**Background**

Pilots who film indoors need a small ducted FPV quadcopter on two-inch (50.8 mm) propellers that can fly slowly near people and furniture. It is flown through analogue goggles and carries a small action camera for the recorded picture. Packs and action cameras are sold separately.

**Goals**

- Carry an action camera of up to 60 g.
- Give thrust of at least 2.5 times the fully loaded weight.
- Fly for at least 3.5 minutes of mixed flying.
- Pass on no more than a third of the rotor vibration to either camera in hover.
- Let the pilot's camera be set from level to at least 35° up.
- Survive a 2 m/s bump into a wall, taken as 50 N on one duct, without lasting damage, and manoeuvres at 5 g.
- Allow propeller changes in the field with one hand key.

**Constraints**

- Volume: 10,000 a year.
- Size: fits a 160 x 160 mm case pocket, antennas included.
- Mass: 140 g at most, without pack and action camera.
- Pack: 4S LiHV, 15.2 V nominal and 17.4 V full, about 600 mAh, 60 x 28 x 20 mm, up to 70 g, XT30 plug.
- Action camera base: two M2 screws, 24 mm apart.
- Stock units to be used: 19 mm analogue camera with an M2 thread in each side; 1 W, 5.8 GHz transmitter, 27 x 27 mm on a 20 mm M2 pattern; 2.4 GHz receiver.
- Use: dry rooms, 0 to 40 °C, take-off from a hard floor.
- Cost: the craft should sell near 200 euros, so parts and assembly may come to about 85 euros.
- Maker: a small drone firm with its own assembly and test benches. It buys from the usual contract trades: machining, casting, sheet metal, printing bureaus, plastics and rubber moulders, stampers, composite and laminate cutters, board assemblers, finishers and component distributors.

The designer's answer:

**What the craft has to lift and survive**

At the brief's limits the craft weighs 140 + 70 + 60 = 270 g, or 2.65 N. Each rotor must hold 0.66 N in hover and reach 2.65 x 2.5 / 4 = 1.7 N. For the structure I take 2.2 N per rotor, 3.5 N from the pack and 3 N from the action camera at 5 g, and 50 N on one duct.

**Decisions**

1. **Motors hang under one top plate, with the propellers below them.** The usual alternative puts the propellers above the plate. A 60 mm pack lying across the deck reaches x 30 and about y 16, where the blades sweep from y 10.5, so it would need a tower. With the blades below, the deck stays free for pack and camera. The price is blades close to the floor: the hubs start 7.2 mm up and their screw heads 6 mm up.

2. **The rotor diagonal is 100 mm.** The 27 mm transmitter has to lie between the four duct lips. Each lip has a radius of 30.4 mm, so its edge is 50 - 30.4 = 19.6 mm from the centre. The transmitter's rounded corner reaches 17.9 mm, which leaves 1.7 mm. A 95 mm diagonal would make them collide.

3. **The plates are phenolic laminate, not carbon.** Carbon is stiffer and much stronger in a crash, but it costs several times as much, which counts against the 85 euro aim. Phenolic also does not conduct beside solder joints and antennas. In flight it has ample strength. The narrow part of a rear arm is about 6 x 2.5 mm and ends 11.5 mm from the rotor axis: 2.2 N x 11.5 mm / 6.25 mm³ = 4 MPa, against a bending strength of about 100 MPa. Four 7075 columns, 3.5 mm in diameter and 23 mm long, carry a 1.5 mm floor.

4. **Two moulded guards, each with two ducts.** A single four-duct moulding needs a mould and press of twice the size and is scrapped whole after one crack. Four single ducts would each hang from one motor pad with no support from a neighbour. Each polycarbonate guard is clamped between plate and motors, sleeved on a side column and saddled on the front and rear columns. The duct is 54 mm inside, which leaves 1.6 mm at the blade tips. The strut angles differ from front to rear, so left and right need separate moulds. EVA foam 3 mm thick goes round the outside.

5. **Direct-drive outrunners, limited in software.** The stator is 13 mm across and 3.5 mm high, wound for 5,500 rpm/V, or 1.74 mN m/A.
   - Full thrust needs an estimated 13 mN m at 48,000 rpm for 1.9 N. The motor peaks at 9 A, or about 15.6 mN m.
   - Hover needs about 4 mN m. The motor gives 5 A x 1.74 = 8.7 mN m continuously.
   - Full duty would drive 14 A through 0.25 ohm, which is 49 W of heat. An 11.5 V output limit holds it to 9 A and 20 W.
   - Lift passes from the bell cap's nose into the lower of two 2 x 5 x 2.3 mm bearings. The clip only keeps the rotor from dropping.

6. **Propellers centre on a spigot and are driven by screws.** The 1.49 mm bore pushes onto a 1.5 mm spigot, and two M2 screws carry the torque. The four blades are 1.05 mm thick, so that they fill easily in moulding. A thinner aerofoil would be more efficient.

7. **Each camera has its own suspension.** One shared plate is simpler. But on mounts stiff enough for a 60 g camera (about 33 N/mm for four), a craft flown without it would have only some 12 g on the plate. That rings at √(33,000 / 0.012) / 2π = 264 Hz and passes over half of the 440 Hz hover vibration. So the action camera stands on four barrel dampers above the top plate, and the pilot's camera hangs on four softer ball dampers below it.

8. **The pilot's camera pivots in soft cheeks.** One M2 screw per side is both pivot and clamp. Ribs on the cheeks meet the camera's back at 0° and 40°.

9. **One board carries the flight controller and all four speed controllers.** It hangs on four grommets under the top plate, on a 25.5 mm pattern. One assembled board costs less than a stack with a harness. The motor wires solder to its edges, which saves a connector at every motor. A thermistor beside each of the four bridges is to tell the flight processor how hot it runs; the board as drawn has none yet.

**Bought parts and wiring**

Bought: bearings, magnets, wire, camera, transmitter, receiver, antennas, XT30 plug, 330 µF capacitor, strap and M2 hardware.

The burst current is 4 x 9 A x 11.5 / 15.2 = 27 A, against a plug rated at 20 A continuous and 40 A peak. Two 18 AWG wires pass through the plate's left window, where a cable tie takes the pull off the solder. The three signal sockets have three, four and six ways, so none takes the wrong plug. The camera lead has slack, so it does not bridge the dampers. There is no fuse, because a blown one would drop the craft. The plug isolates it.

**How the pieces are made at 10,000 a year**

- Plates: drilled and routed. There is no tool to pay for, and inside corners are rounded for the cutter.
- Guards, propellers, camera bracket and antenna holder: injection moulded, with draft along the pull.
- Dampers and grommets: pressed silicone, with bores that let the core pin out.
- Laminations: 400,000 a year, stamped in a progressive die.
- Motor bases, bell caps, flux rings and columns: turned, with milling where needed.
- Shafts: headed from wire, hardened and ground.
- Pads and bumpers: die-cut from adhesive-backed sheet.

**Putting it together**

1. Build and balance the motors. Press the nuts into the two camera plates.
2. Fit the battery pad, antenna holder, board studs and strap to the top plate.
3. Pass the battery lead's bare ends down through the left window and solder them to the loose board. Hang the board and tie the lead.
4. Hang the pilot's camera on its ball dampers.
5. Lay the guards under the arms and fit the motors through them. The 7 mm screws pass 1.7 mm of plate, 3 mm of pad and 2.2 mm of motor flange. Solder the motor wires from below.
6. Fit columns and antennas, plug in every lead, then close the floor and stick on the landing pads.
7. Button in the barrel dampers and the camera plate. Test, then fit the propellers.

For service, a propeller comes off with two screws and a 1.5 mm key. A guard takes longer, as the floor, two propellers and two motors must be released.

**Check against the brief**

- Case pocket, 160 x 160 mm: met. The craft is 133.5 mm wide and about 142 mm long, as the video antenna leans 8 mm past the rear bumper.
- Mass, 140 g: to be weighed with the stiffer guards. The budget is 116 g. A piece-by-piece estimate runs to 125 g, before the stiffening. With the heaviest pack and camera that makes 246 to 255 g, so it may pass the 250 g line that many flying rules use. The buyer has to be asked whether that matters indoors.
- Action camera, 60 g on two M2 at 24 mm: the base is met, with nuts at x -12 and 12. Carrying 60 g rests on the thrust and 5 g tests below.
- Pack, plug and stock units: met. The strap slots leave 30 mm for the 28 mm pack, the plug is an XT30, and the transmitter takes 26 V against 17.4 V. The camera's cheeks stand 19 mm apart, and the transmitter's holes 20 mm.
- Thrust, 2.5 times weight: to be tested. The estimate is 4 x 1.9 N / 2.5 N = 3.0.
- Flight time, 3.5 minutes: missed on the estimate. At an average of 9 A, 0.6 Ah x 60 / 9 = 4.0 minutes empties the pack. With the usual fifth left in it, 0.48 x 60 / 9 = 3.2 minutes. The average must fall to 8.2 A, so thinner blades have to be drawn and the current measured.
- Vibration, one third: to be tested. The worst case is a 25 g action camera, with about a fifth passed on.
- Tilt, 35°: met, with 0 to 40°.
- 5 g manoeuvres: to be tested. The mounts should give about 0.1 mm upright and 0.5 mm sideways under the action camera.
- 50 N bump: not met as drawn, and the spring-back is still to be tested. I expect the guard to spring back, but the duct touches the blades from about 36 N. More tip clearance would cost thrust. So the guards' rings and struts must become twice as stiff, which moves first contact to 36 x 2 = 72 N. Their sections have to be worked out, and will use some of the 15 g left under the mass limit. The phenolic plates are the other risk in a crash, and the stress in their arms under the 50 N has still to be worked out.
- Propeller change with one key: met. Both screws take the 1.5 mm key and are open from below.
- Take-off from a hard floor: to be tested. The stance is narrow, and a tilt of about 6° puts a duct rim on the floor before the blades.
- 0 to 40 °C: to be tested. The board relies on rotor air and short bursts. Held at burst current in still air it would burn out. So the flight processor must read the thermistor to be added beside each bridge and lower the output limit in time, but never below what hover needs; the trip point is to be found by test, and may shorten long bursts.
- Cost, 85 euros: not costed. Parts and assembly have to be priced before release. Phenolic plates, one board, soldered motor wires and die-cut pads serve it.

I have yet to put the stiffer guards, the thinner blades and the thermistors into the model that follows. They hold up its release.

design.py (build123d, millimetres) builds the pieces and their assembly, and ends with product, the parts list, where each made piece names the folder of its shop programs. Its other words: bodies: what moves as one, the first standing still; joins: how the copies of a body hold; joints: a tree, each at 0 in the pose drawn; holds_by: the pair that keeps a setting, or hand, or load; stops: copies that meet at the end of a range; cables: drawn only; order: each copy with the way it comes from, and how far; show: about six seconds of the product at work; flexes: a piece that bends as the hinge; bends: pressed aside as the other moves; yearly: how many are made in a year; spec: the ratings, loads, sizes and flows of such a product; drives: what moves each axis; tools: tool points with their payload; balances: it walks, flies, swims or balances. Part 1 of 2:

FILE: design.py
"""Two-inch ducted pusher quadcopter (cinewhoop) with analogue video, without its battery. The nose points to -y; left and right are as seen from the front."""
import functools
from math import acos, atan2, cos, hypot, pi, radians, sin, sqrt, tan

from build123d import *


# ---- Layout and heights
DIAGONAL = 100
ARM = DIAGONAL / 2 / sqrt(2)  # x and y of a rotor axis
ROTORS = {"front left": (-ARM, -ARM), "front right": (ARM, -ARM), "rear right": (ARM, ARM), "rear left": (-ARM, ARM)}
LANDING_PAD = (19, 6, 2)
LANDING_PAD_Y = 15.2
BOTTOM_T, TOP_T, CAMERA_PLATE_T, GIMBAL_T = 1.5, 2.5, 2, 1.5
COLUMN_D, COLUMN_L, COLUMN_THREAD, COLUMN_HOLE = 3.5, 23, 5.5, 7
SIDE_COLUMN_X, END_COLUMN_Y = 26, 27
COLUMNS = [(0, -END_COLUMN_Y), (SIDE_COLUMN_X, 0), (0, END_COLUMN_Y), (-SIDE_COLUMN_X, 0)]
BOTTOM_Z = LANDING_PAD[2]
FLOOR_Z = BOTTOM_Z + BOTTOM_T  # floor of the electronics bay
DECK_Z = FLOOR_Z + COLUMN_L  # underside of the top plate
TOP_Z = DECK_Z + TOP_T

# ---- M2 hardware
M2, M2_PITCH, M2_CLEAR = 2, 0.4, 2.2
HEAD_D, HEAD_H, KEY_AF = 3.6, 1.2, 1.5
SINK_D, SINK_DEPTH = 4, 0.8  # the heads lie half sunk in the top plate
PRESS_NUT_D, PRESS_NUT_H, PRESS_NUT_SHANK_D, PRESS_NUT_SHANK_L, PRESS_NUT_HOLE = 4.4, 1.3, 3.08, 1.4, 3
NUT_AF, NUT_H = 4, 1.6
TAPPING_D, TAPPING_L, TAPPING_HEAD_D, TAPPING_HEAD_H, TAPPING_HOLE = 2.2, 7, 3.9, 1.5, 1.8

# ---- Top plate
MOTOR_PCD = 9  # standard base of 11xx to 14xx motors: four M2
LOBE_R, PAD_BORE, PLATE_CHAMFER = 3.2, 4, 0.3
FC_PATTERN, FC_Y = 25.5, 3  # standard 25.5 mm board pattern
STRAP_SLOT, STRAP_SLOT_Y = (17, 2), (-14, 18)
SIDE_SLOTS = [(12.5, 3.5, 15, 3), (17.5, -0.5, 8, 2)]  # x, y, length, width
WINDOW = [(18.6, 25.9, 1), (7, 27.6, 1), (7, 25.6, 1), (13.3, 21, 1)]
HOLDER_SCREWS, HOLDER_SCREW_CLEAR = [(-4.5, 36), (4.5, 36)], 2.4
BATTERY_PAD, BATTERY_PAD_Y = (20, 26, 1), 2

# ---- Camera suspensions
DAMPER_X, DAMPER_Y = 20, (-45, -20.5)
DAMPERS = [(side * DAMPER_X, y) for y in DAMPER_Y for side in (-1, 1)]
DAMPER_D, DAMPER_GAP, DAMPER_NECK, DAMPER_BORE = 9, 7, 5.5, 2.8
DAMPER_FLANGE_D, DAMPER_FLANGE_T = 8.2, 1.4
DAMPER_HOLLOW_D, DAMPER_HOLLOW_H = 1.5 * DAMPER_BORE, 5.2  # the bore stretches by half to leave the core's bulb
BALL_FRONT = (18, -52)
BALL_REAR = (9, -25)
BALLS = [(side * x, y) for x, y in (BALL_FRONT, BALL_REAR) for side in (-1, 1)]
BALL_D, BALL_GAP, BALL_NECK, BALL_BORE, BALL_BUTTON_D, BALL_BUTTON_H = 6.3, 5, 2.5, 1.3, 3.6, 1.6
CAMERA_PLATE_Z = TOP_Z + DAMPER_GAP
GIMBAL_Z = DECK_Z - BALL_GAP - GIMBAL_T
EAR_R = 4.7
ACTION_NUT = (12, -33)  # action camera base: two M2, 24 apart
TIE_SLOT, TIE_SLOT_Y = (11.5, 2.3), (-30.2, -35.4)
ARC_SLOTS, ARC_SLOT_W = [(4.5, 30, 90), (7.7, 30, 78)], 1.4  # radius about the nut, from, to
BRACKET_NUT = (14.5, -36)
GIMBAL_NOTCH_Y = -37

# ---- Flight camera: standard 19 mm "micro" body with an M12 lens
CAMERA_W, CAMERA_BACK, CAMERA_SHOULDER, CAMERA_NOSE = 19, 9, -4, 2.5  # along the lens, from the pivot
LENS_D, LENS_FRONT, GLASS_D = 14, 10, 8
CAMERA_CORNER, CAMERA_BOSS_D, CAMERA_NOTCH = 0.5, 3.8, (10, 0.4)
CAMERA_THREAD, CAMERA_SOCKET = 3.5, (0, -2, -CAMERA_BACK)  # brass inserts and the lead's socket
PIVOT_Y, PIVOT_Z = -53, 31.5  # ahead of the barrel dampers and above the balls' buttons, so that a key reaches its screws
TILT, TILT_MAX = 25, 40
CHEEK_T, CHEEK_NOSE_R, CHEEK_BELLY, CHEEK_TOP = 2.2, 3, (-47.5, 27.5, 6), 34
BRACKET_FRONT, BRACKET_BACK, BRACKET_BASE_T, BRACKET_W, STOP_W = PIVOT_Y + CAMERA_BACK, -32.5, 2.5, 35, 1.5
MOUNT_DRAFT = 0.6

# ---- Guards and bumpers
GUARD_Z, LIP_T, RING_H = 7, 1.5, 5.5
DUCT_R, RING_R, LIP_R = 27, 28.4, 30.4
RIM_H, RIM_SPAN, FLARE_H = 1, (28.2, 29.7), 1.5  # the duct flares into a rim that lies lower than blades and hub
RING_DRAFT, RING_FILLET = 0.1, 0.4
MOTOR_PAD_D, MOTOR_PAD_T, MOTOR_PAD_BORE = 13.6, 3, 4.7
MOTOR_Z = DECK_Z - MOTOR_PAD_T  # the motors' mounting face
FORK_ANGLES = {-1: (-105, 15), 1: (-45, 75)}  # front and rear ring of the right guard
# Half a fork, from the pad to the ring: the outer and the inner edge of its back (outward, across, height)
FORK_ROOT = [((5, 3.9, 26.4), (5, -1, 26.4)), ((7, 2.6, 26.1), (7, -1, 26.1))]
FORK = [((9, 2.1, 25.6), (9, -1, 25.6)), ((17.3, 2.1, 23.6), (20.8, -1, 22.7)), ((18.6, 3.9, 22.9), (21, 2.2, 22.4)),
        ((22.4, 9.2, 20.8), (24, 6.4, 20.8)), ((24.6, 10.5, 15.2), (26.1, 7.3, 15.2))]
FORK_FOOT = [((24.9, 11.1, 13.5), (26.6, 7, 13.5)), ((24.9, 13, 12.2), (27.6, 5.7, 12.2))]
FORK_UNDER = [(7.5, MOTOR_Z), (19, 20.4), (23.5, 18.3), (25.7, 13.9), (27.4, 11.3)]  # radius, height
FORK_CHAMFER, FORK_DRAFT = 0.5, 1
KEEL, KEEL_W, KEEL_H = [(6.7, 22.6), (18.5, 19.6)], (1.8, 4), 1.4  # a rib under each stem: radius and height of its sole
GROOVE_W, GROOVE_DEPTH, GROOVE_SPAN = 1.5, 0.8, (8.5, 19)
SLEEVE_D, SLEEVE_BORE, SLEEVE_TOP = 6.6, 3.7, 14
SADDLE_R, SADDLE_BORE, SADDLE_GAP = 3.3, 3.6, 0.4  # the two guards meet round the front and the rear column
BUMPER_T, BUMPER_H = 3, 6
WAIST_X, WAIST_R, BUMPER_BLOCK_X = 47.5, 5.9, 36
BUMPER_END = 15  # degrees past the innermost point of a ring

# ---- Motor 1303.5, 9 teeth and 12 magnets; depths run down from the mounting face
BASE_D, BASE_T, BASE_NECK_D, TUBE_D, TUBE_END = 12.6, 2.2, 7, 6.2, 9
SCALLOP_D, SCALLOP_PCD = 5, 14
BEARING_BORE, BEARING_D, BEARING_W = 2, 5, 2.3  # 682ZZ
BEARING_LAND, BALL_TRACK, BEARING_BALL = 3.1, 3.5, 0.8
BEARING_DEPTHS = (0, TUBE_END - BEARING_W)
BASE_SEAT_D, BASE_STEP_D = BEARING_D - 0.01, 4.2
STATOR_D, STATOR_DEPTH, TEETH = 13, 5.5, 9
LAMINATION_T, LAMINATIONS = 0.35, 10
STATOR_BORE, YOKE_D, TOOTH_W, SHOE_T, SLOT_GAP = TUBE_D + 0.04, 7.6, 1.2, 0.6, 1.1
KEY_NOTCH_D = 0.8  # the sheets are bonded on a keyed mandrel
COIL_BUILD, COIL_HEAD, COIL_SPAN = 0.65, 1.1, (3.9, 5.6)
BELL_D, FLUX_RING_DEPTH, FLUX_RING_H = 17, 4.7, 5.7
FLUX_RING_BORE = 15.3  # its wall carries half of a pole's flux under the steel's knee
MAGNETS, MAGNET_BORE, MAGNET_H, MAGNET_ARC, MAGNET_DEPTH = 12, 13.4, 4.3, 25, 5.3
CAP_DEPTH, CAP_T, CAP_RIM_H, CAP_RIM_BORE = FLUX_RING_DEPTH + FLUX_RING_H, 1.1, 0.8, 13.8
CAP_NOSE_D, CAP_BORE, CAP_BEVEL, CAP_SEAT_D, CAP_SEAT_H = 2.9, 2, 0.7, 9, 0.8
CAP_TOOTH_W = 0.55  # between the magnets
CAP_FLOOR_T, CAP_PILOT_D, CAP_PILOT_L, CAP_EXIT_D = 0.5, 1.9, 0.5, 1.55  # the shaft's shoulder stops on this floor
T_MOUNT, T_MOUNT_ANGLE = 5, 45  # standard propeller face (T-mount): two M2, 5 apart, beside a 1.5 spigot
CAP_SPIGOT_D, CAP_NOSE_H = FLUX_RING_BORE - 0.04, CAP_DEPTH - TUBE_END
CAP_WINDOWS, CAP_WINDOW_D, CAP_WINDOW_PCD, CAP_NOTCH_D = 6, 2.2, 11.4, 1.5
JOURNAL_D, SEAT_D, SHOULDER_D, SPIGOT_D = 1.99, 2.02, 1.86, 1.5
SHAFT_TOP, SHAFT_END = 1.4, 16
SHIM_D, SHIM_T, CLIP_D, CLIP_T, CLIP_GROOVE = 3, 0.2, 4, 0.4, 1.5
LEAD_D, LEAD_DEPTH, LEAD_SLEEVE_SPAN = 0.9, 3.1, (5.6, 10.5)

# ---- Propeller 2 x 2.4 x 4; the pitch holds over the outer third, and the blade keeps its steepest angle inside that
PROP_D, PROP_PITCH, BLADES = 50.8, 61, 4
HUB_D, HUB_H, HUB_EAR_D, HUB_HOLE, HUB_DRAFT = 5.2, 4, 4.3, 2.1, 1
HUB_BORE = SPIGOT_D - 0.01  # a push fit, which centres it
SEAT_DEPTH = CAP_DEPTH + CAP_T + CAP_SEAT_H
SHOULDER_DEPTH = SEAT_DEPTH - CAP_FLOOR_T
PROP_Z = MOTOR_Z - SEAT_DEPTH - HUB_H
BLADE_EDGE, BLADE_BEVEL, BLADE_CAMBER, BLADE_STEEPEST = 0.5, 0.5, 0.05, 30
BLADE_T = 1.05
# radius, chord, sweep, height of the chord's middle
BLADE = [(1.5, 3, 0, 2), (5, 5.6, 0, 2), (8.5, 7.4, 0, 2.3), (12, 8.6, 0, 2.6), (16, 8.4, 0, 2.6), (20, 6.8, -0.2, 2.6), (23.5, 4.4, -0.4, 2.6), (PROP_D / 2 - 0.1, 2.4, -0.8, 2.5)]

# ---- Electronics
FC_W, FC_L, FC_T, FC_CORNER, FC_HOLE = 38, 34, 1.6, 3, 3
GROMMET_D, GROMMET_ABOVE, GROMMET_BELOW = 4.6, 2.9, 1.5
FC_Z = DECK_Z - NUT_H - GROMMET_ABOVE - FC_T  # a nut clamps each screw to the top plate, as a stud
FC_TAB = (-8.5, 10, 21.5)  # left, right and end of the tab for the battery lead
FC_NOSE = (13, -23)  # half width and end of the tab that carries the front motors' bridges
BATTERY_PADS, BATTERY_HOLE = {"plus": (-4.5, 18), "minus": (6, 18)}, 2.2
PHASE_PITCH, PHASE_HOLE, PHASE_INSET, SIDE_BANK_Y = 4, 1, 1.75, -4  # plated holes along the edges, soldered from below
# For each motor: its middle pad, and the turn from +y to the way out of the board
BANKS = [((-1.5 * PHASE_PITCH, FC_NOSE[1] + PHASE_INSET), 180), ((1.5 * PHASE_PITCH, FC_NOSE[1] + PHASE_INSET), 180),
         ((FC_W / 2 - PHASE_INSET, SIDE_BANK_Y), -90), ((PHASE_INSET - FC_W / 2, SIDE_BANK_Y), 90)]
# On the underside: JST-SH of 3, 6 and 4 ways, so that no plug fits another's socket
FC_SOCKETS = {"camera": (0, -12), "transmitter": (-5.5, 8), "receiver": (-15.25, 6), "USB": (16.25, 6.75)}
SOCKET_H = 4.3  # JST-SH, top entry
VTX_PATTERN, VTX_W, VTX_T, VTX_CAN_H = 20, 27, 1, 2.5  # standard 20 mm board pattern
SPACER_D, SPACER_H = 4, 3.5
VTX_Z = FLOOR_Z + SPACER_H
VTX_SOCKET_Y, MMCX_AT, MMCX_D, MMCX_PLUG_L = -11, (4, 11), 3.5, 6  # standard MMCX
RECEIVER, RECEIVER_Y = (10, 10, 3), 19.5  # behind the transmitter, clear of its heat
UFL_AT, UFL_D, UFL_H = (-2.5, -2.5), 2, 1.5  # standard U.FL
BOTTOM_TIP_R, BOTTOM_TAIL_R, BOTTOM_ROOT_R, BOTTOM_VENT = 3, 5.5, 6, (15, 11, 3)

# ---- Antennas and their holder
V_ROOT_Y, V_ROOT_Z, V_SLOPE, V_T = 31, 32, 38, 6.5
V_TIP_X, V_TIP_W, V_ELBOW, V_ELBOW_INSIDE, V_LENGTH = 14.7, 3.2, 17.5, 18.2, 23.3
HOLDER_W, V_CROTCH, HOLDER_HOLE_DEPTH = 15, (3.2, 7), TAPPING_L - TOP_T + 0.6
T_ALONG, T_DEPTH = 21, 2  # the dipole's axis, up the V and under its face
T_SPAN, T_ROD_D, T_CAP_D, T_CAP_L, T_BODY_T, T_STEM = 58.5, 1.6, 3.5, 12, 3.6, 9.5
T_THROAT, T_LIFT = 1.1, 1.9  # the dipole slides in under a keeper, and is lifted through a throat into its seat
MAST_Y, MAST_LEAN, MAST_D, MAST_L = 43.5, 42, 2.4, 28
SOCKET_D, SOCKET_BORE, SOCKET_L, SOCKET_SLIT = 5.8, MAST_D - 0.2, 8, 1.6  # the lead is laid in through the slit
RADOME_D, RADOME_H, RADOME_NECK_D, RADOME_NECK_H = 10.4, 10, 4, 4
RADOME_WALL, RADOME_SEAM = 0.6, 2.5

# ---- Battery strap (15 x 150) and lead
STRAP_W, STRAP_T, STITCH_X = 15, 1.2, 5.6
BUCKLE, BUCKLE_GAP, BUCKLE_AT, BUCKLE_LEAN = (22, 15, 2), 3.6, (-10, 38.5), 29
STRAP_CROWN = (5.5, 41, 9.5)  # y, z, radius
XT30, XT30_PITCH = (10.2, 5.2, 11), 5  # standard XT30U-M
CAPACITOR_D, CAPACITOR_L = 10, 11
PLUG_AT, PLUG_LEAN = (-26, 32, 50.8), 15
PLUG_RISE, WIRE_D = 14, 2.6
TIE_X, TIE_W, TIE_T, TIE_HEAD = -8.6, 1.8, 0.8, (3.4, 3.6, 3)  # a cable tie takes the pull off the lead's solder joints
TIE_BAR, TIED_WIRES = (28.4, 32.6), {"minus": (27, 25.9), "plus": (27, 23.3)}  # y of the top plate's rear bar; y and z of the wires
SIGNAL_D, COAX_D = 0.7, 1.1

BASE = (Align.CENTER, Align.CENTER, Align.MIN)
HANG = (Align.CENTER, Align.CENTER, Align.MAX)


def polar(radius, degrees):
    return radius * cos(radians(degrees)), radius * sin(radians(degrees))


def belt(circles):
    """The face inside an anticlockwise run of circles (x, y, r) joined by tangents; r < 0 is an inside corner."""
    normals = [atan2(y1 - y0, x1 - x0) - acos(max(-1, min(1, (r0 - r1) / hypot(x1 - x0, y1 - y0))))
               for (x0, y0, r0), (x1, y1, r1) in zip(circles, circles[1:] + circles[:1])]
    on = lambda circle, angle: Vector(circle[0] + circle[2] * cos(angle), circle[1] + circle[2] * sin(angle))
    edges = []
    for k, circle in enumerate(circles):
        come, go = normals[k - 1], normals[k]
        turn = (go - come) % (2 * pi) if circle[2] > 0 else -((come - go) % (2 * pi))
        edges.append(Edge.make_three_point_arc(on(circle, come), on(circle, come + turn / 2), on(circle, go)))
        start, end = on(circle, go), on(circles[(k + 1) % len(circles)], go)
        if (end - start).length > 1e-4:
            edges.append(Edge.make_line(start, end))
    return Face(Wire(edges))


def both_sides(half):
    """A right half and its mirror image, as one anticlockwise run."""
    return half + [(-x, *rest) for x, *rest in reversed(half) if x]


def section(points):
    """A half section (radius, z), to be revolved about z."""
    return Face(Wire.make_polygon([(r, 0, z) for r, z in points]))


def square(pitch, y=0):
    return [(i * pitch / 2, y + j * pitch / 2) for j in (-1, 1) for i in (-1, 1)]


def pair(x, y):
    return [(-x, y), (x, y)]


MOTOR_HOLES = [polar(MOTOR_PCD / 2, 90 * k) for k in range(4)]
MOTOR_SCREWS = [(x + u, y + v) for x, y in ROTORS.values() for u, v in MOTOR_HOLES]
SCALLOPS = [polar(SCALLOP_PCD / 2, angle) for angle in (135, 225, 315)]  # the leads lie under the fourth quarter
PROP_HOLES = [polar(T_MOUNT / 2, T_MOUNT_ANGLE + turn) for turn in (0, 180)]
CAP_WINDOWS_AT = [polar(CAP_WINDOW_PCD / 2, k * 360 / CAP_WINDOWS) for k in range(CAP_WINDOWS)]
CAP_TEETH = [(k + 0.5) * 360 / MAGNETS for k in range(MAGNETS)]
CAP_NOTCHES = [polar(BELL_D / 2, (k + 0.5) * 360 / CAP_WINDOWS) for k in range(CAP_WINDOWS)]
FC_SCREWS, VTX_SCREWS = square(FC_PATTERN, FC_Y), square(VTX_PATTERN)


# ---------------------------------------------------------------- Carbon plates
def make_top_plate():
    step, notch = MOTOR_PCD / 2, 9.9
    nose = [(11.5, -35, -4), (*BALL_FRONT, LOBE_R), (30.6, -41, -1.2)]
    front_pad = [(ARM, -ARM - step, LOBE_R), (ARM, -ARM, step + LOBE_R), (ARM + step, -ARM, LOBE_R), (ARM + notch, notch - ARM, -8), (ARM, step - ARM, LOBE_R)]
    flank = [(31, -18.5, -5.7), (22, -5, 7), (SIDE_COLUMN_X, 0, 3), (26.1, 9, -5.5), (23.6, 15.1, -3), (33.2, 25.4, -2.5)]
    rear_pad = [(ARM, ARM - step, LOBE_R), (ARM + notch, ARM - notch, -8), (ARM + step, ARM, LOBE_R), (ARM, ARM, step + LOBE_R),
                (ARM, ARM + step, LOBE_R), (ARM - notch, ARM + notch, -8), (ARM - step, ARM, LOBE_R)]
    tail = [(25.4, 33.2, -2.5), (23.3, 31.1, -2.5), (9.5, 33.5, -2), (5, 37, 2.5)]  # its tongue
    with BuildPart() as plate:
        extrude(belt(both_sides(nose + front_pad + flank + rear_pad + tail)), TOP_T)
        chamfer(plate.edges().group_by(Axis.Z)[-1], PLATE_CHAMFER)
        with BuildSketch():
            add(belt(WINDOW))
            for x, y, length, width in SIDE_SLOTS:
                with Locations((x, y)):
                    SlotOverall(length, width, rotation=90)
            mirror(about=Plane.YZ)
            with Locations(*[(0, y) for y in STRAP_SLOT_Y]):
                SlotOverall(*STRAP_SLOT)
        extrude(amount=TOP_T, mode=Mode.SUBTRACT)
        with Locations(Plane.XY.offset(TOP_T)):
            with Locations(*MOTOR_SCREWS, *COLUMNS, *FC_SCREWS):
                CounterBoreHole(M2_CLEAR / 2, SINK_D / 2, SINK_DEPTH)
            for places, d in ((ROTORS.values(), PAD_BORE), (DAMPERS, DAMPER_NECK), (BALLS, BALL_NECK), (HOLDER_SCREWS, HOLDER_SCREW_CLEAR)):
                with Locations(*places):
                    Hole(d / 2)
    return plate.part


def make_camera_plate():
    front, rear = DAMPER_Y
    half = [(9, -41, -2), (12.2, -38.3, 2), (11.2, -44.6, -4), (DAMPER_X, front, EAR_R), (47.2, (front + rear) / 2, -25), (DAMPER_X, rear, EAR_R), (0, -9, -18)]
    with BuildPart() as plate:
        extrude(belt(both_sides(half)), CAMERA_PLATE_T)
        chamfer(plate.edges().group_by(Axis.Z)[-1], PLATE_CHAMFER)
        with BuildSketch():
            for radius, start, end in ARC_SLOTS:
                SlotArc(Pos(ACTION_NUT) * Edge.make_circle(radius, start_angle=start, end_angle=end), ARC_SLOT_W)
            mirror(about=Plane.YZ)
            with Locations(*[(0, y) for y in TIE_SLOT_Y]):
                SlotOverall(*TIE_SLOT)
        extrude(amount=CAMERA_PLATE_T, mode=Mode.SUBTRACT)
        with Locations(*DAMPERS):
            Hole(DAMPER_NECK / 2)
        with Locations(*pair(*ACTION_NUT)):
            Hole(PRESS_NUT_HOLE / 2)
    return plate.part


def make_gimbal_plate():
    half = [(11, GIMBAL_NOTCH_Y - 1, -1), (14, -43.5, 2), (*BALL_FRONT, 3), (16.5, -35.5, 3.2), (*BALL_REAR, 3), (0, -END_COLUMN_Y, -3.5)]  # rear half
    with BuildPart() as plate:
        extrude(belt(both_sides(half)), GIMBAL_T)
        with Locations(*BALLS):
            Hole(BALL_NECK / 2)
        with Locations(*pair(*BRACKET_NUT)):
            Hole(PRESS_NUT_HOLE / 2)
    return plate.part


def make_bottom_plate():
    """A four-pointed star between the ducts, whose broad rear tip carries the receiver."""
    root, corner = BOTTOM_TIP_R + BOTTOM_ROOT_R, FC_PATTERN / 2
    quarter = [(0, -END_COLUMN_Y - 1, BOTTOM_TIP_R), (root, 1 - END_COLUMN_Y, -BOTTOM_ROOT_R), (corner, -corner, 3.2), (SIDE_COLUMN_X - 0.5, -root, -BOTTOM_ROOT_R)]
    half = [*quarter, (SIDE_COLUMN_X, 0, BOTTOM_TIP_R), *[(x, -y, r) for x, y, r in quarter[:1:-1]],
            (BOTTOM_TAIL_R + BOTTOM_ROOT_R, END_COLUMN_Y - 3, -BOTTOM_ROOT_R), (0, END_COLUMN_Y - 2, BOTTOM_TAIL_R)]
    x, length, width = BOTTOM_VENT
    with BuildPart() as plate:
        extrude(belt(both_sides(half)), BOTTOM_T)
        with BuildSketch():
            with Locations(*pair(x, 0)):
                SlotOverall(length, width, rotation=90)
        extrude(amount=BOTTOM_T, mode=Mode.SUBTRACT)
        with Locations(*COLUMNS, *VTX_SCREWS, *square(FC_PATTERN)):
            Hole(M2_CLEAR / 2)
    return plate.part


def make_column():
    with BuildPart() as column:
        Cylinder(COLUMN_D / 2, COLUMN_L, align=BASE)
        chamfer(column.edges().filter_by(GeomType.CIRCLE), 0.2)
        with Locations(Pos(Z=COLUMN_L), Rot(X=180)):
            Hole(M2 / 2, COLUMN_THREAD)
            Hole((M2 - M2_PITCH) / 2, COLUMN_HOLE)
    return column.part


# ---------------------------------------------------------------- Guards, bumpers and pads
def fork_section(outer, inner):
    """An upright section with a chamfer on each side of its back; it reaches down into the ring."""
    outer, inner = Vector(outer), Vector(inner)
    step, drop = (inner - outer).normalized() * FORK_CHAMFER, Vector(0, 0, FORK_CHAMFER)
    flat = Vector(step.X, step.Y).normalized() * tan(radians(FORK_DRAFT))
    foot = lambda top, way: Vector(top.X, top.Y, GUARD_Z) + flat * way * (top.Z - GUARD_Z)
    return Face(Wire.make_polygon([foot(outer, -1), outer - drop, outer + step, inner - step, inner - drop, foot(inner, 1)]))


@functools.cache
def fork():
    """A forked strut along +x, from the motor pad down to the ring, with a groove along its stem and a keel under it."""
    (r0, _, z0), (r1, _, z1) = FORK[0][0], FORK[1][0]
    start, end = GROOVE_SPAN
    floor = GUARD_Z - 1
    with BuildPart() as strut:
        loft([fork_section(*row) for row in FORK_ROOT + FORK + FORK_FOOT], ruled=True)
        split(bisect_by=Plane.XZ, keep=Keep.BOTTOM)
        mirror(about=Plane.XZ)
        revolve(Rot(Z=180) * section([(0, MOTOR_Z), *FORK_UNDER, (LIP_R, FORK_UNDER[-1][1]), (LIP_R, floor), (0, floor)]), Axis.Z, mode=Mode.SUBTRACT)
        for radius, height in KEEL:
            with BuildSketch(Plane.YZ.offset(radius)), Locations((0, height)):
                Polygon(*both_sides([(KEEL_W[0] / 2, 0), (KEEL_W[1] / 2, KEEL_H)]), align=None)
        loft()
        with BuildSketch(Plane((r0, 0, z0 - GROOVE_DEPTH), x_dir=(r1 - r0, 0, z1 - z0), z_dir=(z0 - z1, 0, r1 - r0))):
            with Locations(((start + end) / 2 - r0, 0)):
                SlotOverall(end - start, GROOVE_W)
        extrude(amount=2, dir=(0, 0, 1), mode=Mode.SUBTRACT)
    return strut.part


@functools.cache
def make_right_guard():
    ring_top, lip_top = GUARD_Z + RING_H, GUARD_Z + LIP_T
    waist = (WAIST_X, 0, -(WAIST_R + RING_R + BUMPER_T - LIP_R))
    lip = [(ARM, -ARM, LIP_R), waist, (ARM, ARM, LIP_R), (22.2, 4.9, -2), (SIDE_COLUMN_X, 0, SLEEVE_D / 2 + 0.4), (22.2, -4.9, -2)]
    rim_z, flange = GUARD_Z - RIM_H, LIP_R - 0.2
    ring = section([(DUCT_R + RING_DRAFT, rim_z + FLARE_H), *((r, rim_z) for r in RIM_SPAN), (flange, GUARD_Z), (flange, lip_top), (RING_R, lip_top), (RING_R - RING_DRAFT, ring_top), (DUCT_R, ring_top)])
    ring = ring.fillet_2d(RING_FILLET, [ring.vertices().sort_by_distance((RING_R, 0, lip_top))[0]])
    pad = section([(MOTOR_PAD_BORE / 2, MOTOR_Z), (MOTOR_PAD_D / 2, MOTOR_Z), (MOTOR_PAD_D / 2 - RING_DRAFT, DECK_Z), (MOTOR_PAD_BORE / 2, DECK_Z)])
    outer, inner = SLEEVE_D / 2, SLEEVE_BORE / 2
    sleeve = section([(inner + RING_DRAFT, FLOOR_Z), (outer - RING_DRAFT, FLOOR_Z), (outer, GUARD_Z), (outer, lip_top), (outer - RING_DRAFT, SLEEVE_TOP), (inner + RING_DRAFT, SLEEVE_TOP), (inner, GUARD_Z + LIP_T / 2)])
    with BuildPart() as guard:
        with BuildSketch(Plane.XY.offset(GUARD_Z)):
            add(belt(lip))
            for y in (-END_COLUMN_Y, END_COLUMN_Y):
                add(belt([(0, y, SADDLE_R), (12, y * 0.95, 2 * SADDLE_R)]))
                with Locations((0, y)):
                    Circle(SADDLE_BORE / 2, mode=Mode.SUBTRACT)
            split(bisect_by=Plane.YZ.offset(SADDLE_GAP / 2))
            with Locations((ARM, -ARM), (ARM, ARM)):
                Circle((DUCT_R + RING_R) / 2, mode=Mode.SUBTRACT)
            with Locations((SIDE_COLUMN_X, 0)):
                Circle((inner + outer) / 2, mode=Mode.SUBTRACT)
        extrude(amount=LIP_T)
        revolve(Pos(SIDE_COLUMN_X, 0) * sleeve, Axis((SIDE_COLUMN_X, 0, 0), (0, 0, 1)))
        for side, angles in FORK_ANGLES.items():
            centre = (ARM, side * ARM, 0)
            revolve([Pos(centre) * ring, Pos(centre) * pad], Axis(centre, (0, 0, 1)))
            add([fork().rotate(Axis.Z, angle, transform=True).translate(centre, transform=True) for angle in angles])
            with Locations(Pos(centre) * Pos(Z=MOTOR_Z)), Locations(*MOTOR_HOLES):
                Cylinder(M2_CLEAR / 2, MOTOR_PAD_T, align=BASE, mode=Mode.SUBTRACT)
    return guard.part


def make_left_guard():
    with BuildPart() as guard:
        add(mirror(make_right_guard(), Plane.YZ, mode=Mode.PRIVATE))
    return guard.part


def make_bumper():
    """EVA foam band round both rings of a guard, with a block that fills the waist."""
    outer = RING_R + BUMPER_T
    end_x, end_y = polar(2 * outer, 180 + BUMPER_END)
    with BuildPart() as bumper:
        with BuildSketch() as band:
            add(belt([(ARM, -ARM, outer), (WAIST_X, 0, -WAIST_R), (ARM, ARM, outer), (2 * ARM - WAIST_X, 0, -WAIST_R)]))
            with Locations((ARM, -ARM), (ARM, ARM)):
                Circle(RING_R, mode=Mode.SUBTRACT)
            Polygon((BUMPER_BLOCK_X, -ARM), (BUMPER_BLOCK_X, ARM), (ARM, ARM), (ARM + end_x, ARM + end_y), (ARM + end_x, -ARM - end_y), (ARM, -ARM), align=None, mode=Mode.SUBTRACT)
            fillet([v for v in band.vertices() if abs(v.X - BUMPER_BLOCK_X) < 0.01], 2.5)
        extrude(amount=BUMPER_H)
    return bumper.part


def flat_pad(width, length, thickness):
    with BuildPart() as pad:
        with BuildSketch():
            RectangleRounded(width, length, 2)
        extrude(amount=thickness)
    return pad.part


def make_landing_pad():
    return flat_pad(*LANDING_PAD)


def make_battery_pad():
    return flat_pad(*BATTERY_PAD)


# ---------------------------------------------------------------- Silicone mounts
def barrel_hollow():
    with BuildPart() as hollow:
        with Locations((0, 0, DAMPER_GAP / 2)):
            Cylinder(DAMPER_HOLLOW_D / 2, DAMPER_HOLLOW_H)
        fillet(hollow.edges().filter_by(GeomType.CIRCLE), 0.8)
    return hollow.part


def make_barrel_damper():
    """z = 0 on the top plate; a flange buttons it into each plate."""
    bore, neck, flange = DAMPER_BORE / 2, DAMPER_NECK / 2, DAMPER_FLANGE_D / 2
    top = DAMPER_GAP + CAMERA_PLATE_T
    with BuildPart() as damper:
        with BuildSketch(Plane.XZ) as half:
            Polygon((bore, -TOP_T - DAMPER_FLANGE_T), (flange, -TOP_T - DAMPER_FLANGE_T), (flange, -TOP_T), (neck, -TOP_T), (neck, 0), (DAMPER_D / 2, 0),
                    (DAMPER_D / 2, DAMPER_GAP), (neck, DAMPER_GAP), (neck, top), (flange, top), (flange, top + DAMPER_FLANGE_T), (bore, top + DAMPER_FLANGE_T), align=None)
            fillet(half.vertices().group_by(Axis.X)[-1], 1.2)
            fillet([v for v in half.vertices() if abs(v.X - flange) < 0.01 and not -TOP_T - 0.1 < v.Y < top + 0.1], 0.4)
        revolve(axis=Axis.Z)
        add(barrel_hollow(), mode=Mode.SUBTRACT)
    return damper.part


def make_ball_damper():
    """z = 0 on the gimbal plate; a conical button pulls through each plate. Its bore runs straight through"""
    bore, neck, button = BALL_BORE / 2, BALL_NECK / 2, BALL_BUTTON_D / 2
    top, seat, tip = BALL_GAP + TOP_T, 2, 1.15
    with BuildPart() as damper:
        with BuildSketch(Plane.XZ):
            with BuildLine():
                Polyline((seat, BALL_GAP), (neck, BALL_GAP), (neck, top), (button, top), (button, top + 0.4), (tip, top + BALL_BUTTON_H), (bore, top + BALL_BUTTON_H),
                         (bore, -GIMBAL_T - BALL_BUTTON_H), (tip, -GIMBAL_T - BALL_BUTTON_H), (button, -GIMBAL_T - 0.4), (button, -GIMBAL_T), (neck, -GIMBAL_T), (neck, 0), (seat, 0))
                ThreePointArc((seat, 0), (BALL_D / 2, BALL_GAP / 2), (seat, BALL_GAP))
            make_face()
        revolve(axis=Axis.Z)
    return damper.part


def make_grommet():
    """z = 0 under the control board"""
    bore, neck, outer = M2 / 2, FC_HOLE / 2, GROMMET_D / 2
    with BuildPart() as grommet:
        revolve(section([(bore, -GROMMET_BELOW), (outer - 0.5, -GROMMET_BELOW), (outer, 0.5 - GROMMET_BELOW), (outer, 0), (neck, 0), (neck, FC_T),
                         (outer, FC_T), (outer, FC_T + GROMMET_ABOVE), (bore, FC_T + GROMMET_ABOVE)]), Axis.Z)
    return grommet.part


# ---------------------------------------------------------------- Soft mounts
def cheek_outline():
    """Seen from the side (y, z); its back stands in the gimbal plate's notch."""
    back, lean = GIMBAL_NOTCH_Y - 0.5, (CHEEK_TOP - GIMBAL_Z) * tan(radians(MOUNT_DRAFT))
    return belt([(BRACKET_FRONT + 1, GIMBAL_Z, 1), (back - 0.5, GIMBAL_Z - 0.5, 0.5), (back - lean - 1, CHEEK_TOP - 1, 1), (PIVOT_Y, PIVOT_Z, CHEEK_NOSE_R), CHEEK_BELLY])


def make_camera_bracket():
    """Two cheeks on a base that is screwed under the gimbal plate; the camera's back meets a rib on each at both ends of its tilt."""
    inner, back, lean = CAMERA_W / 2, GIMBAL_NOTCH_Y - 0.7, 0.1
    raised = [Vector(PIVOT_Y, PIVOT_Z) + Vector(CAMERA_BACK, v).rotate(Axis.Z, -TILT_MAX) for v in (3.4, 8)]
    sides = lambda faces: [face for face in faces if abs(face.normal_at().X) > 0.99]
    with BuildPart() as cheek:
        extrude(Plane.YZ.offset(inner) * cheek_outline(), CHEEK_T, dir=(1, 0, 0))
        with BuildSketch(Plane.YZ.offset(inner)):
            Polygon((BRACKET_FRONT, GIMBAL_Z), (back + lean, GIMBAL_Z), (back - lean, raised[1].Y), *raised[::-1], align=None)
        extrude(amount=-STOP_W)
        draft(sides(cheek.faces()), Plane.XY.offset(PIVOT_Z), MOUNT_DRAFT)
    with BuildPart() as bracket:
        with Locations((0, (BRACKET_FRONT + BRACKET_BACK) / 2, GIMBAL_Z)):
            Box(BRACKET_W, BRACKET_BACK - BRACKET_FRONT, BRACKET_BASE_T, align=HANG)
        chamfer(bracket.edges().filter_by(Axis.Z).group_by(Axis.Y)[0], 4)
        with Locations(*[(x, y, GIMBAL_Z) for x, y in pair(*BRACKET_NUT)]):
            Hole(M2_CLEAR / 2)
        add([cheek.part, cheek.part.mirror(Plane.YZ)])
        with Locations(Plane.YZ * Pos(PIVOT_Y, PIVOT_Z)):
            Hole(M2_CLEAR / 2)
    return bracket.part


V_PLACE = Location((0, V_ROOT_Y, V_ROOT_Z), (V_SLOPE, 0, 0))  # the face of the V
MAST_PLACE = Location((0, MAST_Y, TOP_Z), (-MAST_LEAN, 0, 0))


def keeper_slot():
    """Seen from the side (y, z): the dipole's way in from the end of an arm, its throat and its seat."""
    with BuildSketch(mode=Mode.PRIVATE) as slot:
        with Locations((T_ALONG, -T_DEPTH)):
            Circle(T_ROD_D / 2)
            Rectangle(T_THROAT, T_LIFT, align=(Align.CENTER, Align.MAX))
        with Locations((V_LENGTH, -T_DEPTH - T_LIFT)):
            SlotCenterToCenter(2 * (V_LENGTH - T_ALONG), T_ROD_D)
    return slot.sketch


def make_antenna_holder():
    """Built on the face of its V; the foot and the mast's socket lie behind."""
    into, foot, (crotch_x, crotch_y) = V_PLACE.inverse(), HOLDER_W / 2, V_CROTCH
    inner, outer = V_TIP_X - V_TIP_W / 2, V_TIP_X + V_TIP_W / 2
    with BuildPart() as holder:
        with BuildSketch(Plane.XY.offset(-V_T)):
            Polygon(*both_sides([(foot, -V_T / 2), (foot, crotch_y - 0.5), (outer, V_ELBOW), (outer, V_LENGTH), (inner, V_LENGTH), (inner, V_ELBOW_INSIDE), V_CROTCH]), align=None)
        extrude(amount=V_T, taper=MOUNT_DRAFT)
        with BuildSketch(Plane.XY.offset(-V_T)):
            Polygon(*both_sides([(foot, 0), (foot, crotch_y - 0.5), (crotch_x, crotch_y)]), align=None)
        extrude(amount=-V_T / 2, taper=MOUNT_DRAFT)
        with BuildSketch(Plane.YZ):
            Polygon((crotch_y - 1, -V_T - 2), (crotch_y + 5, -V_T - 1), (crotch_y - 1, -2), align=None)  # gusset
        extrude(amount=SOCKET_SLIT, both=True)
        extrude(Plane.YZ * keeper_slot(), outer + 1, both=True, mode=Mode.SUBTRACT)
        with Locations(into * MAST_PLACE * Pos(Z=SOCKET_L)):
            Cylinder(SOCKET_D / 2, SOCKET_L + SOCKET_D / 2, align=HANG)
            Cylinder(SOCKET_BORE / 2, 2 * SOCKET_L, align=HANG, mode=Mode.SUBTRACT)
            Cone(SOCKET_BORE / 2, SOCKET_BORE / 2 + 0.4, 0.4, align=HANG, mode=Mode.SUBTRACT)
            Box(SOCKET_SLIT, SOCKET_D, 2 * SOCKET_L, align=(Align.CENTER, Align.MIN, Align.MAX), mode=Mode.SUBTRACT)
        split(bisect_by=Plane(into * Pos(Z=TOP_Z)), keep=Keep.TOP)
        split(bisect_by=Plane(into * Plane.XZ.offset(-V_ROOT_Y).location), keep=Keep.BOTTOM)
        with Locations(*[into * Pos(x, y, TOP_Z) for x, y in HOLDER_SCREWS]):
            Cylinder(TAPPING_HOLE / 2, HOLDER_HOLE_DEPTH, align=BASE, mode=Mode.SUBTRACT)
    return holder.part


# ---------------------------------------------------------------- Motor (z = 0 on its mounting face)
def make_motor_base():
    seat, step, tube = BASE_SEAT_D / 2, BASE_STEP_D / 2, TUBE_D / 2
    upper, lower = BEARING_DEPTHS[0] + BEARING_W, BEARING_DEPTHS[1]
    with BuildPart() as base:
        revolve(section([(seat + 0.2, 0), (BASE_D / 2 - 0.2, 0), (BASE_D / 2, -0.2), (BASE_D / 2, -BASE_T), (BASE_NECK_D / 2, -BASE_T), (BASE_NECK_D / 2, -STATOR_DEPTH),
                         (tube, -STATOR_DEPTH), (tube, 0.15 - TUBE_END), (tube - 0.15, -TUBE_END), (seat + 0.15, -TUBE_END), (seat, 0.15 - TUBE_END),
                         (seat, -lower), (step, -lower), (step, -upper), (seat, -upper), (seat, -0.2)]), Axis.Z)
        with Locations(*SCALLOPS):
            Hole(SCALLOP_D / 2)
        with Locations(*MOTOR_HOLES):
            Hole(M2 / 2, BASE_T)
    return base.part


def make_lamination():
    with BuildPart() as lamination:
        with BuildSketch():
            Circle(STATOR_D / 2)
            Circle(STATOR_D / 2 - SHOE_T, mode=Mode.SUBTRACT)
            with PolarLocations(STATOR_D / 2, TEETH, 180 / TEETH):
                Rectangle(3 * SHOE_T, SLOT_GAP, mode=Mode.SUBTRACT)
            with PolarLocations(0, TEETH):
                Rectangle(STATOR_D / 2 - SHOE_T / 2, TOOTH_W, align=(Align.MIN, Align.CENTER))
            Circle(YOKE_D / 2)
            Circle(STATOR_BORE / 2, mode=Mode.SUBTRACT)
            with Locations((STATOR_BORE / 2, 0)):
                Circle(KEY_NOTCH_D / 2, mode=Mode.SUBTRACT)
        extrude(amount=LAMINATION_T)
    return lamination.part


def make_winding():
    """Nine coils and the links between them; z = 0 is the middle of the stack."""
    stack, (start, end) = LAMINATION_T * LAMINATIONS, COIL_SPAN
    with BuildPart() as coil:
        with BuildSketch(Plane.YZ.offset(start)):
            SlotOverall(stack + 2 * COIL_HEAD, TOOTH_W + 2 * COIL_BUILD, rotation=90)
            Rectangle(TOOTH_W, stack, mode=Mode.SUBTRACT)
        extrude(amount=end - start)
    with BuildPart() as winding:
        with PolarLocations(0, TEETH):
            add(coil.part)
        revolve(section([(start - 0.3, stack / 2 + 0.3), (start + 0.3, stack / 2 + 0.3), (start + 0.3, stack / 2 + 0.8), (start - 0.3, stack / 2 + 0.8)]), Axis.Z)
    return winding.part


def make_flux_ring():
    with BuildPart() as ring:
        with BuildSketch():
            Circle(BELL_D / 2)
            Circle(FLUX_RING_BORE / 2, mode=Mode.SUBTRACT)
        extrude(amount=FLUX_RING_H)
        chamfer(ring.edges().filter_by(GeomType.CIRCLE).group_by(Axis.Z)[-1], 0.15)
    return ring.part


def make_bell_cap():
    """z = 0 where the flux ring stands on it. Its rim centres the ring and spaces the magnets, its nose bears on the lower bearing's inner ring, and its seat takes the propeller."""
    bore, rim, nose, seat = CAP_BORE / 2, CAP_SPIGOT_D / 2, CAP_NOSE_D / 2, -CAP_T - CAP_SEAT_H
    floor, top = seat + CAP_FLOOR_T, CAP_NOSE_H
    with BuildPart() as cap:
        revolve(section([(CAP_EXIT_D / 2, seat), (CAP_SEAT_D / 2, seat), (CAP_SEAT_D / 2, -CAP_T), (BELL_D / 2 - CAP_BEVEL, -CAP_T), (BELL_D / 2, CAP_BEVEL - CAP_T), (BELL_D / 2, 0),
                         (rim, 0), (rim, top - 0.15), (rim - 0.15, top), (CAP_RIM_BORE / 2, top), (CAP_RIM_BORE / 2, 0), (nose, 0), (nose, top), (bore + 0.1, top), (bore, top - 0.1),
                         (bore, floor + CAP_PILOT_L), (CAP_PILOT_D / 2, floor + CAP_PILOT_L), (CAP_PILOT_D / 2, floor), (CAP_EXIT_D / 2, floor)]), Axis.Z)
        with BuildSketch(Plane.XY.offset(CAP_RIM_H)):
            Circle(BELL_D / 2)
            Circle(CAP_NOSE_D, mode=Mode.SUBTRACT)
            with PolarLocations(rim, MAGNETS, CAP_TEETH[0]):
                Rectangle(4, CAP_TOOTH_W, mode=Mode.SUBTRACT)
        extrude(amount=top, mode=Mode.SUBTRACT)
        for places, d in ((CAP_WINDOWS_AT, CAP_WINDOW_D), (CAP_NOTCHES, CAP_NOTCH_D), (PROP_HOLES, M2)):
            with Locations(*places):
                Hole(d / 2)
    return cap.part


def shaft_profile():
    journal, seat, pilot, spigot, groove = JOURNAL_D / 2, SEAT_D / 2, SHOULDER_D / 2, SPIGOT_D / 2, CLIP_GROOVE / 2
    clip, shoulder = BEARING_DEPTHS[0] - SHIM_T, -SHOULDER_DEPTH
    return [(0, SHAFT_TOP), (journal - 0.2, SHAFT_TOP), (journal, SHAFT_TOP - 0.2), (journal, CLIP_T + 0.05 - clip), (groove, CLIP_T + 0.05 - clip), (groove, -clip), (journal, -clip),
            (journal, -TUBE_END - 0.1), (seat, -TUBE_END - 0.2), (seat, shoulder + CAP_PILOT_L + 0.2), (pilot, shoulder + CAP_PILOT_L), (pilot, shoulder), (spigot, shoulder),
            (spigot, 0.2 - SHAFT_END), (spigot - 0.2, -SHAFT_END), (0, -SHAFT_END)]


def make_shaft():
    with BuildPart() as shaft:
        revolve(section(shaft_profile()), Axis.Z)
    return shaft.part


def make_magnet():
    inner, outer = MAGNET_BORE / 2, FLUX_RING_BORE / 2 - 0.02
    with BuildPart() as magnet:
        revolve(section([(inner, 0), (outer, 0), (outer, MAGNET_H), (inner, MAGNET_H)]), Axis.Z, MAGNET_ARC)
    return magnet.part


def bush(bore, outside, length):
    with BuildPart() as ring:
        Cylinder(outside / 2, length, align=BASE)
        Hole(bore / 2)
    return ring.part


def make_bearing_outer():
    """With its shields and its race."""
    with BuildPart() as ring:
        add(bush(BEARING_LAND + 0.06, BEARING_D, BEARING_W))
        with Locations((0, 0, BEARING_W / 2)):
            Torus(BALL_TRACK / 2, BEARING_BALL / 2 + 0.01, mode=Mode.SUBTRACT)
    return ring.part


def make_bearing_inner():
    with BuildPart() as ring:
        add(bush(BEARING_BORE, BEARING_LAND, BEARING_W))
        with Locations((0, 0, BEARING_W / 2)):
            Torus(BALL_TRACK / 2, BEARING_BALL / 2)
    return ring.part


def make_shim():
    return bush(BEARING_BORE + 0.05, SHIM_D, SHIM_T)


def make_clip():
    with BuildPart() as clip:
        with BuildSketch():
            Circle(CLIP_D / 2)
            Circle(CLIP_GROOVE / 2, mode=Mode.SUBTRACT)
            Rectangle(CLIP_D, 1.28, align=(Align.MIN, Align.CENTER), mode=Mode.SUBTRACT)
        extrude(amount=CLIP_T)
    return clip.part


def make_lead_sleeve():
    """Heat-shrink tube over a motor's three leads, along +x."""
    start, end = LEAD_SLEEVE_SPAN
    with BuildPart() as sleeve:
        with BuildSketch(Plane.YZ.offset(start)):
            SlotOverall(3 * LEAD_D + 1.3, 2 * (LEAD_DEPTH - BASE_T))
            SlotOverall(3 * LEAD_D + 0.5, LEAD_D + 0.2, mode=Mode.SUBTRACT)
        extrude(amount=end - start)
    return sleeve.part


# ---------------------------------------------------------------- Propellers (z = 0 under the hub)
def pitch_angle(radius):
    return min(atan2(PROP_PITCH, 2 * pi * radius), radians(BLADE_STEEPEST))


def camber_line(row, hand, places):
    """Points along a blade section, from trailing edge (-0.5) to leading edge (0.5)."""
    radius, chord, sweep, height = row
    angle = pitch_angle(radius)
    return [Vector(radius, hand * (sweep + t * chord * cos(angle)), height + t * chord * sin(angle) + BLADE_CAMBER * chord * (1 - 4 * t * t)) for t in places]


def blade_section(row, hand):
    """A cambered plate, bevelled from both sides to a land at each edge."""
    radius, chord, *_ = row
    angle, end, land = pitch_angle(radius), 0.5 - BLADE_BEVEL / chord, Vector(0, 0, BLADE_EDGE / 2)
    tail, *line, nose = camber_line(row, hand, (-0.5, -end, 0, end, 0.5))
    halves = [Vector(0, 0, BLADE_T / 2 * hypot(1, tan(angle) - 8 * BLADE_CAMBER * t / cos(angle))) for t in (-end, 0, end)]  # upright, for an even wall
    back, face = [point + half for point, half in zip(line, halves)], [point - half for point, half in zip(line, halves)][::-1]
    bevels = ((back[-1], nose + land, nose - land, face[0]), (face[-1], tail - land, tail + land, back[0]))
    return Face(Wire([Edge.make_spline(back), Edge.make_spline(face), *(Edge.make_line(a, b) for run in bevels for a, b in zip(run, run[1:]))]))


def propeller(hand):
    """hand: 1 lifts when it turns anticlockwise as seen from above, -1 clockwise."""
    with BuildPart() as blade:
        loft([blade_section(row, hand) for row in BLADE])
    with BuildPart() as prop:
        with BuildSketch():
            add(Rot(Z=T_MOUNT_ANGLE) * belt([(T_MOUNT / 2, 0, HUB_EAR_D / 2), (0, 0, HUB_D / 2), (-T_MOUNT / 2, 0, HUB_EAR_D / 2), (0, 0, HUB_D / 2)]))
        extrude(amount=HUB_H, taper=HUB_DRAFT)
        with PolarLocations(0, BLADES):
            add(blade.part)
        with Locations((0, 0, HUB_H)):
            CounterSinkHole(HUB_BORE / 2, HUB_BORE / 2 + 0.2, counter_sink_angle=90)
        with Locations(*PROP_HOLES):
            Hole(HUB_HOLE / 2)
    return prop.part


def make_ccw_propeller():
    return propeller(1)


def make_cw_propeller():
    return propeller(-1)


# ---------------------------------------------------------------- Boards
def phase_pads(k):
    (x, y), angle = BANKS[k]
    return [(x + u, y + v) for u, v in (polar(step * PHASE_PITCH, angle) for step in (-1, 0, 1))]


def make_control_board():
    """Flight controller and four speed controllers on one board"""
    edge, x, y, (left, right, end), (nose, tip) = FC_L / 2, FC_W / 2 - FC_CORNER, FC_L / 2 - FC_CORNER, FC_TAB, FC_NOSE
    front = [(nose - 1, tip + 1, 1), (nose + 1, -edge - 1, -1), (x, -y, FC_CORNER)]
    rear = [(x, y, FC_CORNER), (right + 1, edge + 1, -1), (right - 1, end - 1, 1), (left + 1, end - 1, 1), (left - 1, edge + 1, -1), (-x, y, FC_CORNER)]
    with BuildPart() as board:
        with BuildSketch():
            add(belt(front + rear + both_sides(front)[len(front):]))
            for places, d in ((square(FC_PATTERN), FC_HOLE), (BATTERY_PADS.values(), BATTERY_HOLE), *((phase_pads(k), PHASE_HOLE) for k in range(len(BANKS)))):
                with Locations(*places):
                    Circle(d / 2, mode=Mode.SUBTRACT)
        extrude(amount=FC_T)
    return board.part

def make_transmitter():
    with BuildPart() as unit:
        with BuildSketch():
            RectangleRounded(VTX_W, VTX_W, 3)
            with Locations(*VTX_SCREWS):
                Circle(M2_CLEAR / 2, mode=Mode.SUBTRACT)
        extrude(amount=VTX_T)
        with Locations((0, 0, VTX_T)):
            Box(VTX_W - 3, 13, VTX_CAN_H, align=BASE)  # shield and heat sink
            with Locations(MMCX_AT):
                Box(MMCX_D, 5, MMCX_D, align=BASE)  # MMCX socket, with the antenna's plug in it
                with Locations(Location((0, 2.5, MMCX_D / 2), (-90, 0, 0))):
                    Cylinder(MMCX_D / 2 - 0.1, MMCX_PLUG_L, align=BASE)
            with Locations((0, VTX_SOCKET_Y, 0)):
                Box(8, 4.3, 3, align=BASE)  # JST-SH socket
        with Locations(*[(x, 0, VTX_T + VTX_CAN_H) for x in range(-9, 10, 3)]):
            Box(1.5, 13, 1, align=HANG, mode=Mode.SUBTRACT)
    return unit.part


def make_receiver():
    with BuildPart() as unit:
        Box(*RECEIVER, align=BASE)
        fillet(unit.edges().filter_by(Axis.Y), 0.8)
        with Locations((*UFL_AT, RECEIVER[2])):
            Cylinder(UFL_D / 2, UFL_H, align=BASE)  # U.FL socket, with the antenna's plug on it
    return unit.part


def make_spacer():
    return bush(M2_CLEAR, SPACER_D, SPACER_H)


# ---------------------------------------------------------------- Flight camera (origin on its pivot, lens along +z)
def make_camera():
    lens, (notch, notch_depth) = LENS_D / 2, CAMERA_NOTCH
    with BuildPart() as camera:
        with BuildSketch(Plane.XY.offset(-CAMERA_BACK)):
            RectangleRounded(CAMERA_W, CAMERA_W, CAMERA_CORNER)
        extrude(amount=CAMERA_BACK + CAMERA_SHOULDER)
        with BuildSketch(Plane.XY.offset(CAMERA_SHOULDER)):
            RectangleRounded(CAMERA_W, CAMERA_W, CAMERA_CORNER)
        with BuildSketch(Plane.XY.offset(CAMERA_NOSE)):
            RectangleRounded(LENS_D + 0.2, LENS_D + 0.2, lens - 1)
        loft()
        Cylinder(CAMERA_BOSS_D / 2, CAMERA_W, rotation=(0, 90, 0))
        revolve(section([(0, CAMERA_NOSE), (lens, CAMERA_NOSE), (lens, CAMERA_NOSE + 2), (lens - 1, CAMERA_NOSE + 2), (lens - 1, CAMERA_NOSE + 3.5), (lens, CAMERA_NOSE + 3.5),
                         (lens, LENS_FRONT - 0.3), (lens - 0.3, LENS_FRONT), (GLASS_D / 2 + 0.3, LENS_FRONT), (GLASS_D / 2, LENS_FRONT - 1), (0, LENS_FRONT - 1)]), Axis.Z)
        with Locations((0, 0, CAMERA_NOSE + 0.3)), PolarLocations(lens, 30):
            Box(0.5, 0.5, 1.7, rotation=(0, 0, 45), align=BASE, mode=Mode.SUBTRACT)  # knurl of the lock ring
        with Locations((0, CAMERA_W / 2, -CAMERA_BACK)):
            Box(notch, 2 * notch_depth, CAMERA_BACK, align=BASE, mode=Mode.SUBTRACT)
        with Locations(CAMERA_SOCKET):
            Box(7.5, 3.2, 1, align=HANG)
        with Locations(Plane.YZ.offset(CAMERA_W / 2), Plane.ZY.offset(CAMERA_W / 2)):
            Cylinder(M2 / 2, CAMERA_THREAD, align=HANG, mode=Mode.SUBTRACT)
    return camera.part


def make_lens():
    with BuildPart() as glass:
        with BuildSketch(Plane.XZ):
            with BuildLine():
                Polyline((0, 0.9), (0, 0), (GLASS_D / 2, 0), (GLASS_D / 2, 0.2), (2.4, 0.2), (2.3, 0.45), (1.9, 0.45), (1.8, 0.3))
                TangentArc((0, 0.9), (1.8, 0.3), tangent=(1, 0))
            make_face()
        revolve(axis=Axis.Z)
    return glass.part


# ---------------------------------------------------------------- Antennas
def make_control_antenna():
    """Overmoulded dipole along x; its stem points to -y."""
    with BuildPart() as antenna:
        with BuildSketch():
            Polygon(*both_sides([(1.9, -T_STEM), (4.2, -3.4), (6.5, -2), (12.3, -1.5), (12.3, 1.5), (4, 3)]), align=None)
        extrude(amount=T_BODY_T / 2, both=True)
        chamfer(antenna.edges().filter_by(Plane.XY), 0.6)
        with Locations((0, -3, T_BODY_T / 2)):
            Hole(0.45, 0.6)
        Cylinder(T_ROD_D / 2, T_SPAN - T_CAP_D, rotation=(0, 90, 0))
        with BuildSketch():
            with Locations((T_SPAN / 2, 0)):
                Rectangle(T_CAP_L, T_CAP_D / 2, align=(Align.MAX, Align.MIN))
        revolve(axis=Axis.X)
        ends = [e for e in antenna.edges().filter_by(GeomType.CIRCLE) if abs(e.radius - T_CAP_D / 2) < 0.01]
        fillet(max(ends, key=lambda e: e.center().X), T_CAP_D / 2 - 0.2)
        chamfer(min(ends, key=lambda e: e.center().X), 0.4)
        split(bisect_by=Plane.YZ)
        mirror(about=Plane.YZ)
    return antenna.part


def make_mast():
    with BuildPart() as mast:
        with Locations((0, 0, 1.2)):
            Cylinder(MAST_D / 2, MAST_L + RADOME_NECK_H - 1.2, align=BASE)
    return mast.part


def make_collar():
    with BuildPart() as collar:
        Cylinder(RADOME_NECK_D / 2, RADOME_NECK_H, align=BASE)
        with Locations((0, 0, RADOME_NECK_H)):
            Cylinder(RADOME_D / 2, RADOME_WALL, align=HANG)
        Hole(MAST_D / 2)
        fillet(collar.edges().filter_by(GeomType.CIRCLE).sort_by(SortBy.RADIUS)[-2:].sort_by(Axis.Z)[0], RADOME_WALL - 0.1)
    return collar.part


def make_radome():
    with BuildPart() as radome:
        Cylinder(RADOME_D / 2, RADOME_H, align=BASE)
        fillet(radome.edges().sort_by(Axis.Z)[-1], 1.4)
        offset(amount=-RADOME_WALL, openings=radome.faces().sort_by(Axis.Z)[0])
        with Locations((0, 0, RADOME_SEAM)):
            Torus(RADOME_D / 2, 0.15, mode=Mode.SUBTRACT)
    return radome.part


def make_radiator():
    """Three slanting lobes on a ground disc."""
    with BuildPart() as radiator:
        Cylinder(RADOME_D / 2 - RADOME_WALL, 2, align=BASE)
        Cylinder(0.9, 8, align=BASE)
        with PolarLocations(1.9, 3), Locations(Location((0, 0, 5.6), (50, 0, 0))):
            Torus(1.7, 0.3)
    return radiator.part


# ---------------------------------------------------------------- Battery strap and lead
BUCKLE_PLACE = Location((0, *BUCKLE_AT), (90 - BUCKLE_LEAN, 0, 0))


def make_buckle():
    width, height, thickness = BUCKLE
    with BuildPart() as buckle:
        with BuildSketch():
            RectangleRounded(width, height, 4)
        extrude(amount=thickness / 2, both=True)
        fillet(buckle.edges().filter_by(Plane.XY), thickness / 2 - 0.2)
        Box(STRAP_W + 0.6, BUCKLE_GAP, thickness, mode=Mode.SUBTRACT)
    return buckle.part


def make_strap():
    """A loop through two slots of the top plate. One end is sewn round the buckle and stands on the plate; the other folds back over the crown."""
    front, rear = STRAP_SLOT_Y
    half, bend = STRAP_T / 2, 1.6
    _, height, thickness = BUCKLE
    bar = (height - BUCKLE_GAP) / 2
    along = lambda up, behind=0: tuple(Vector(BUCKLE_AT) + Vector(behind, up).rotate(Axis.Z, -BUCKLE_LEAN))[:2]
    under = DECK_Z - half - 0.3 + bend
    loop = [(front + bend, under, bend), (rear - bend, under, bend), (rear - 12, 35, 12), STRAP_CROWN, (*along(height / 2 + 1, 5), 5), (*along(1 - height / 2, 2), 2)]
    grown = lambda by: belt([(y, z, r + by) for y, z, r in loop])
    with BuildPart() as strap:
        with BuildSketch(Plane.YZ):
            add(grown(half))
            add(belt([(*along(height / 2 - 1), thickness / 2 + STRAP_T), (*STRAP_CROWN[:2], STRAP_CROWN[2] + half + STRAP_T)]))
            add(grown(-half), mode=Mode.SUBTRACT)
            with Locations((front, TOP_Z)):
                Rectangle(3 * STRAP_T, 3, align=(Align.CENTER, Align.MIN))
            with Locations(Location(BUCKLE_AT, 90 - BUCKLE_LEAN)):
                Rectangle(BUCKLE_GAP + bar, 3 * thickness, mode=Mode.SUBTRACT)
                with Locations(*pair((BUCKLE_GAP + bar) / 2, 0)):
                    RectangleRounded(bar + 2 * STRAP_T, thickness + 2 * STRAP_T, STRAP_T + 0.3)
                    Rectangle(bar, thickness, mode=Mode.SUBTRACT)
        extrude(amount=STRAP_W / 2, both=True)
        with Locations(BUCKLE_PLACE), Locations(*[(x, up, thickness / 2 + STRAP_T) for x in (-STITCH_X, STITCH_X) for up in (-6.2, -3.4, 3.4, 6.2, 9, 11.8)]):
            Box(0.4, 1.8, 0.5, mode=Mode.SUBTRACT)  # stitches
    return strap.part


PLUG_PLACE = Location(PLUG_AT, (-PLUG_LEAN, 0, 0))
CAPACITOR_Y = WIRE_D / 2 + CAPACITOR_D / 2 + 0.2
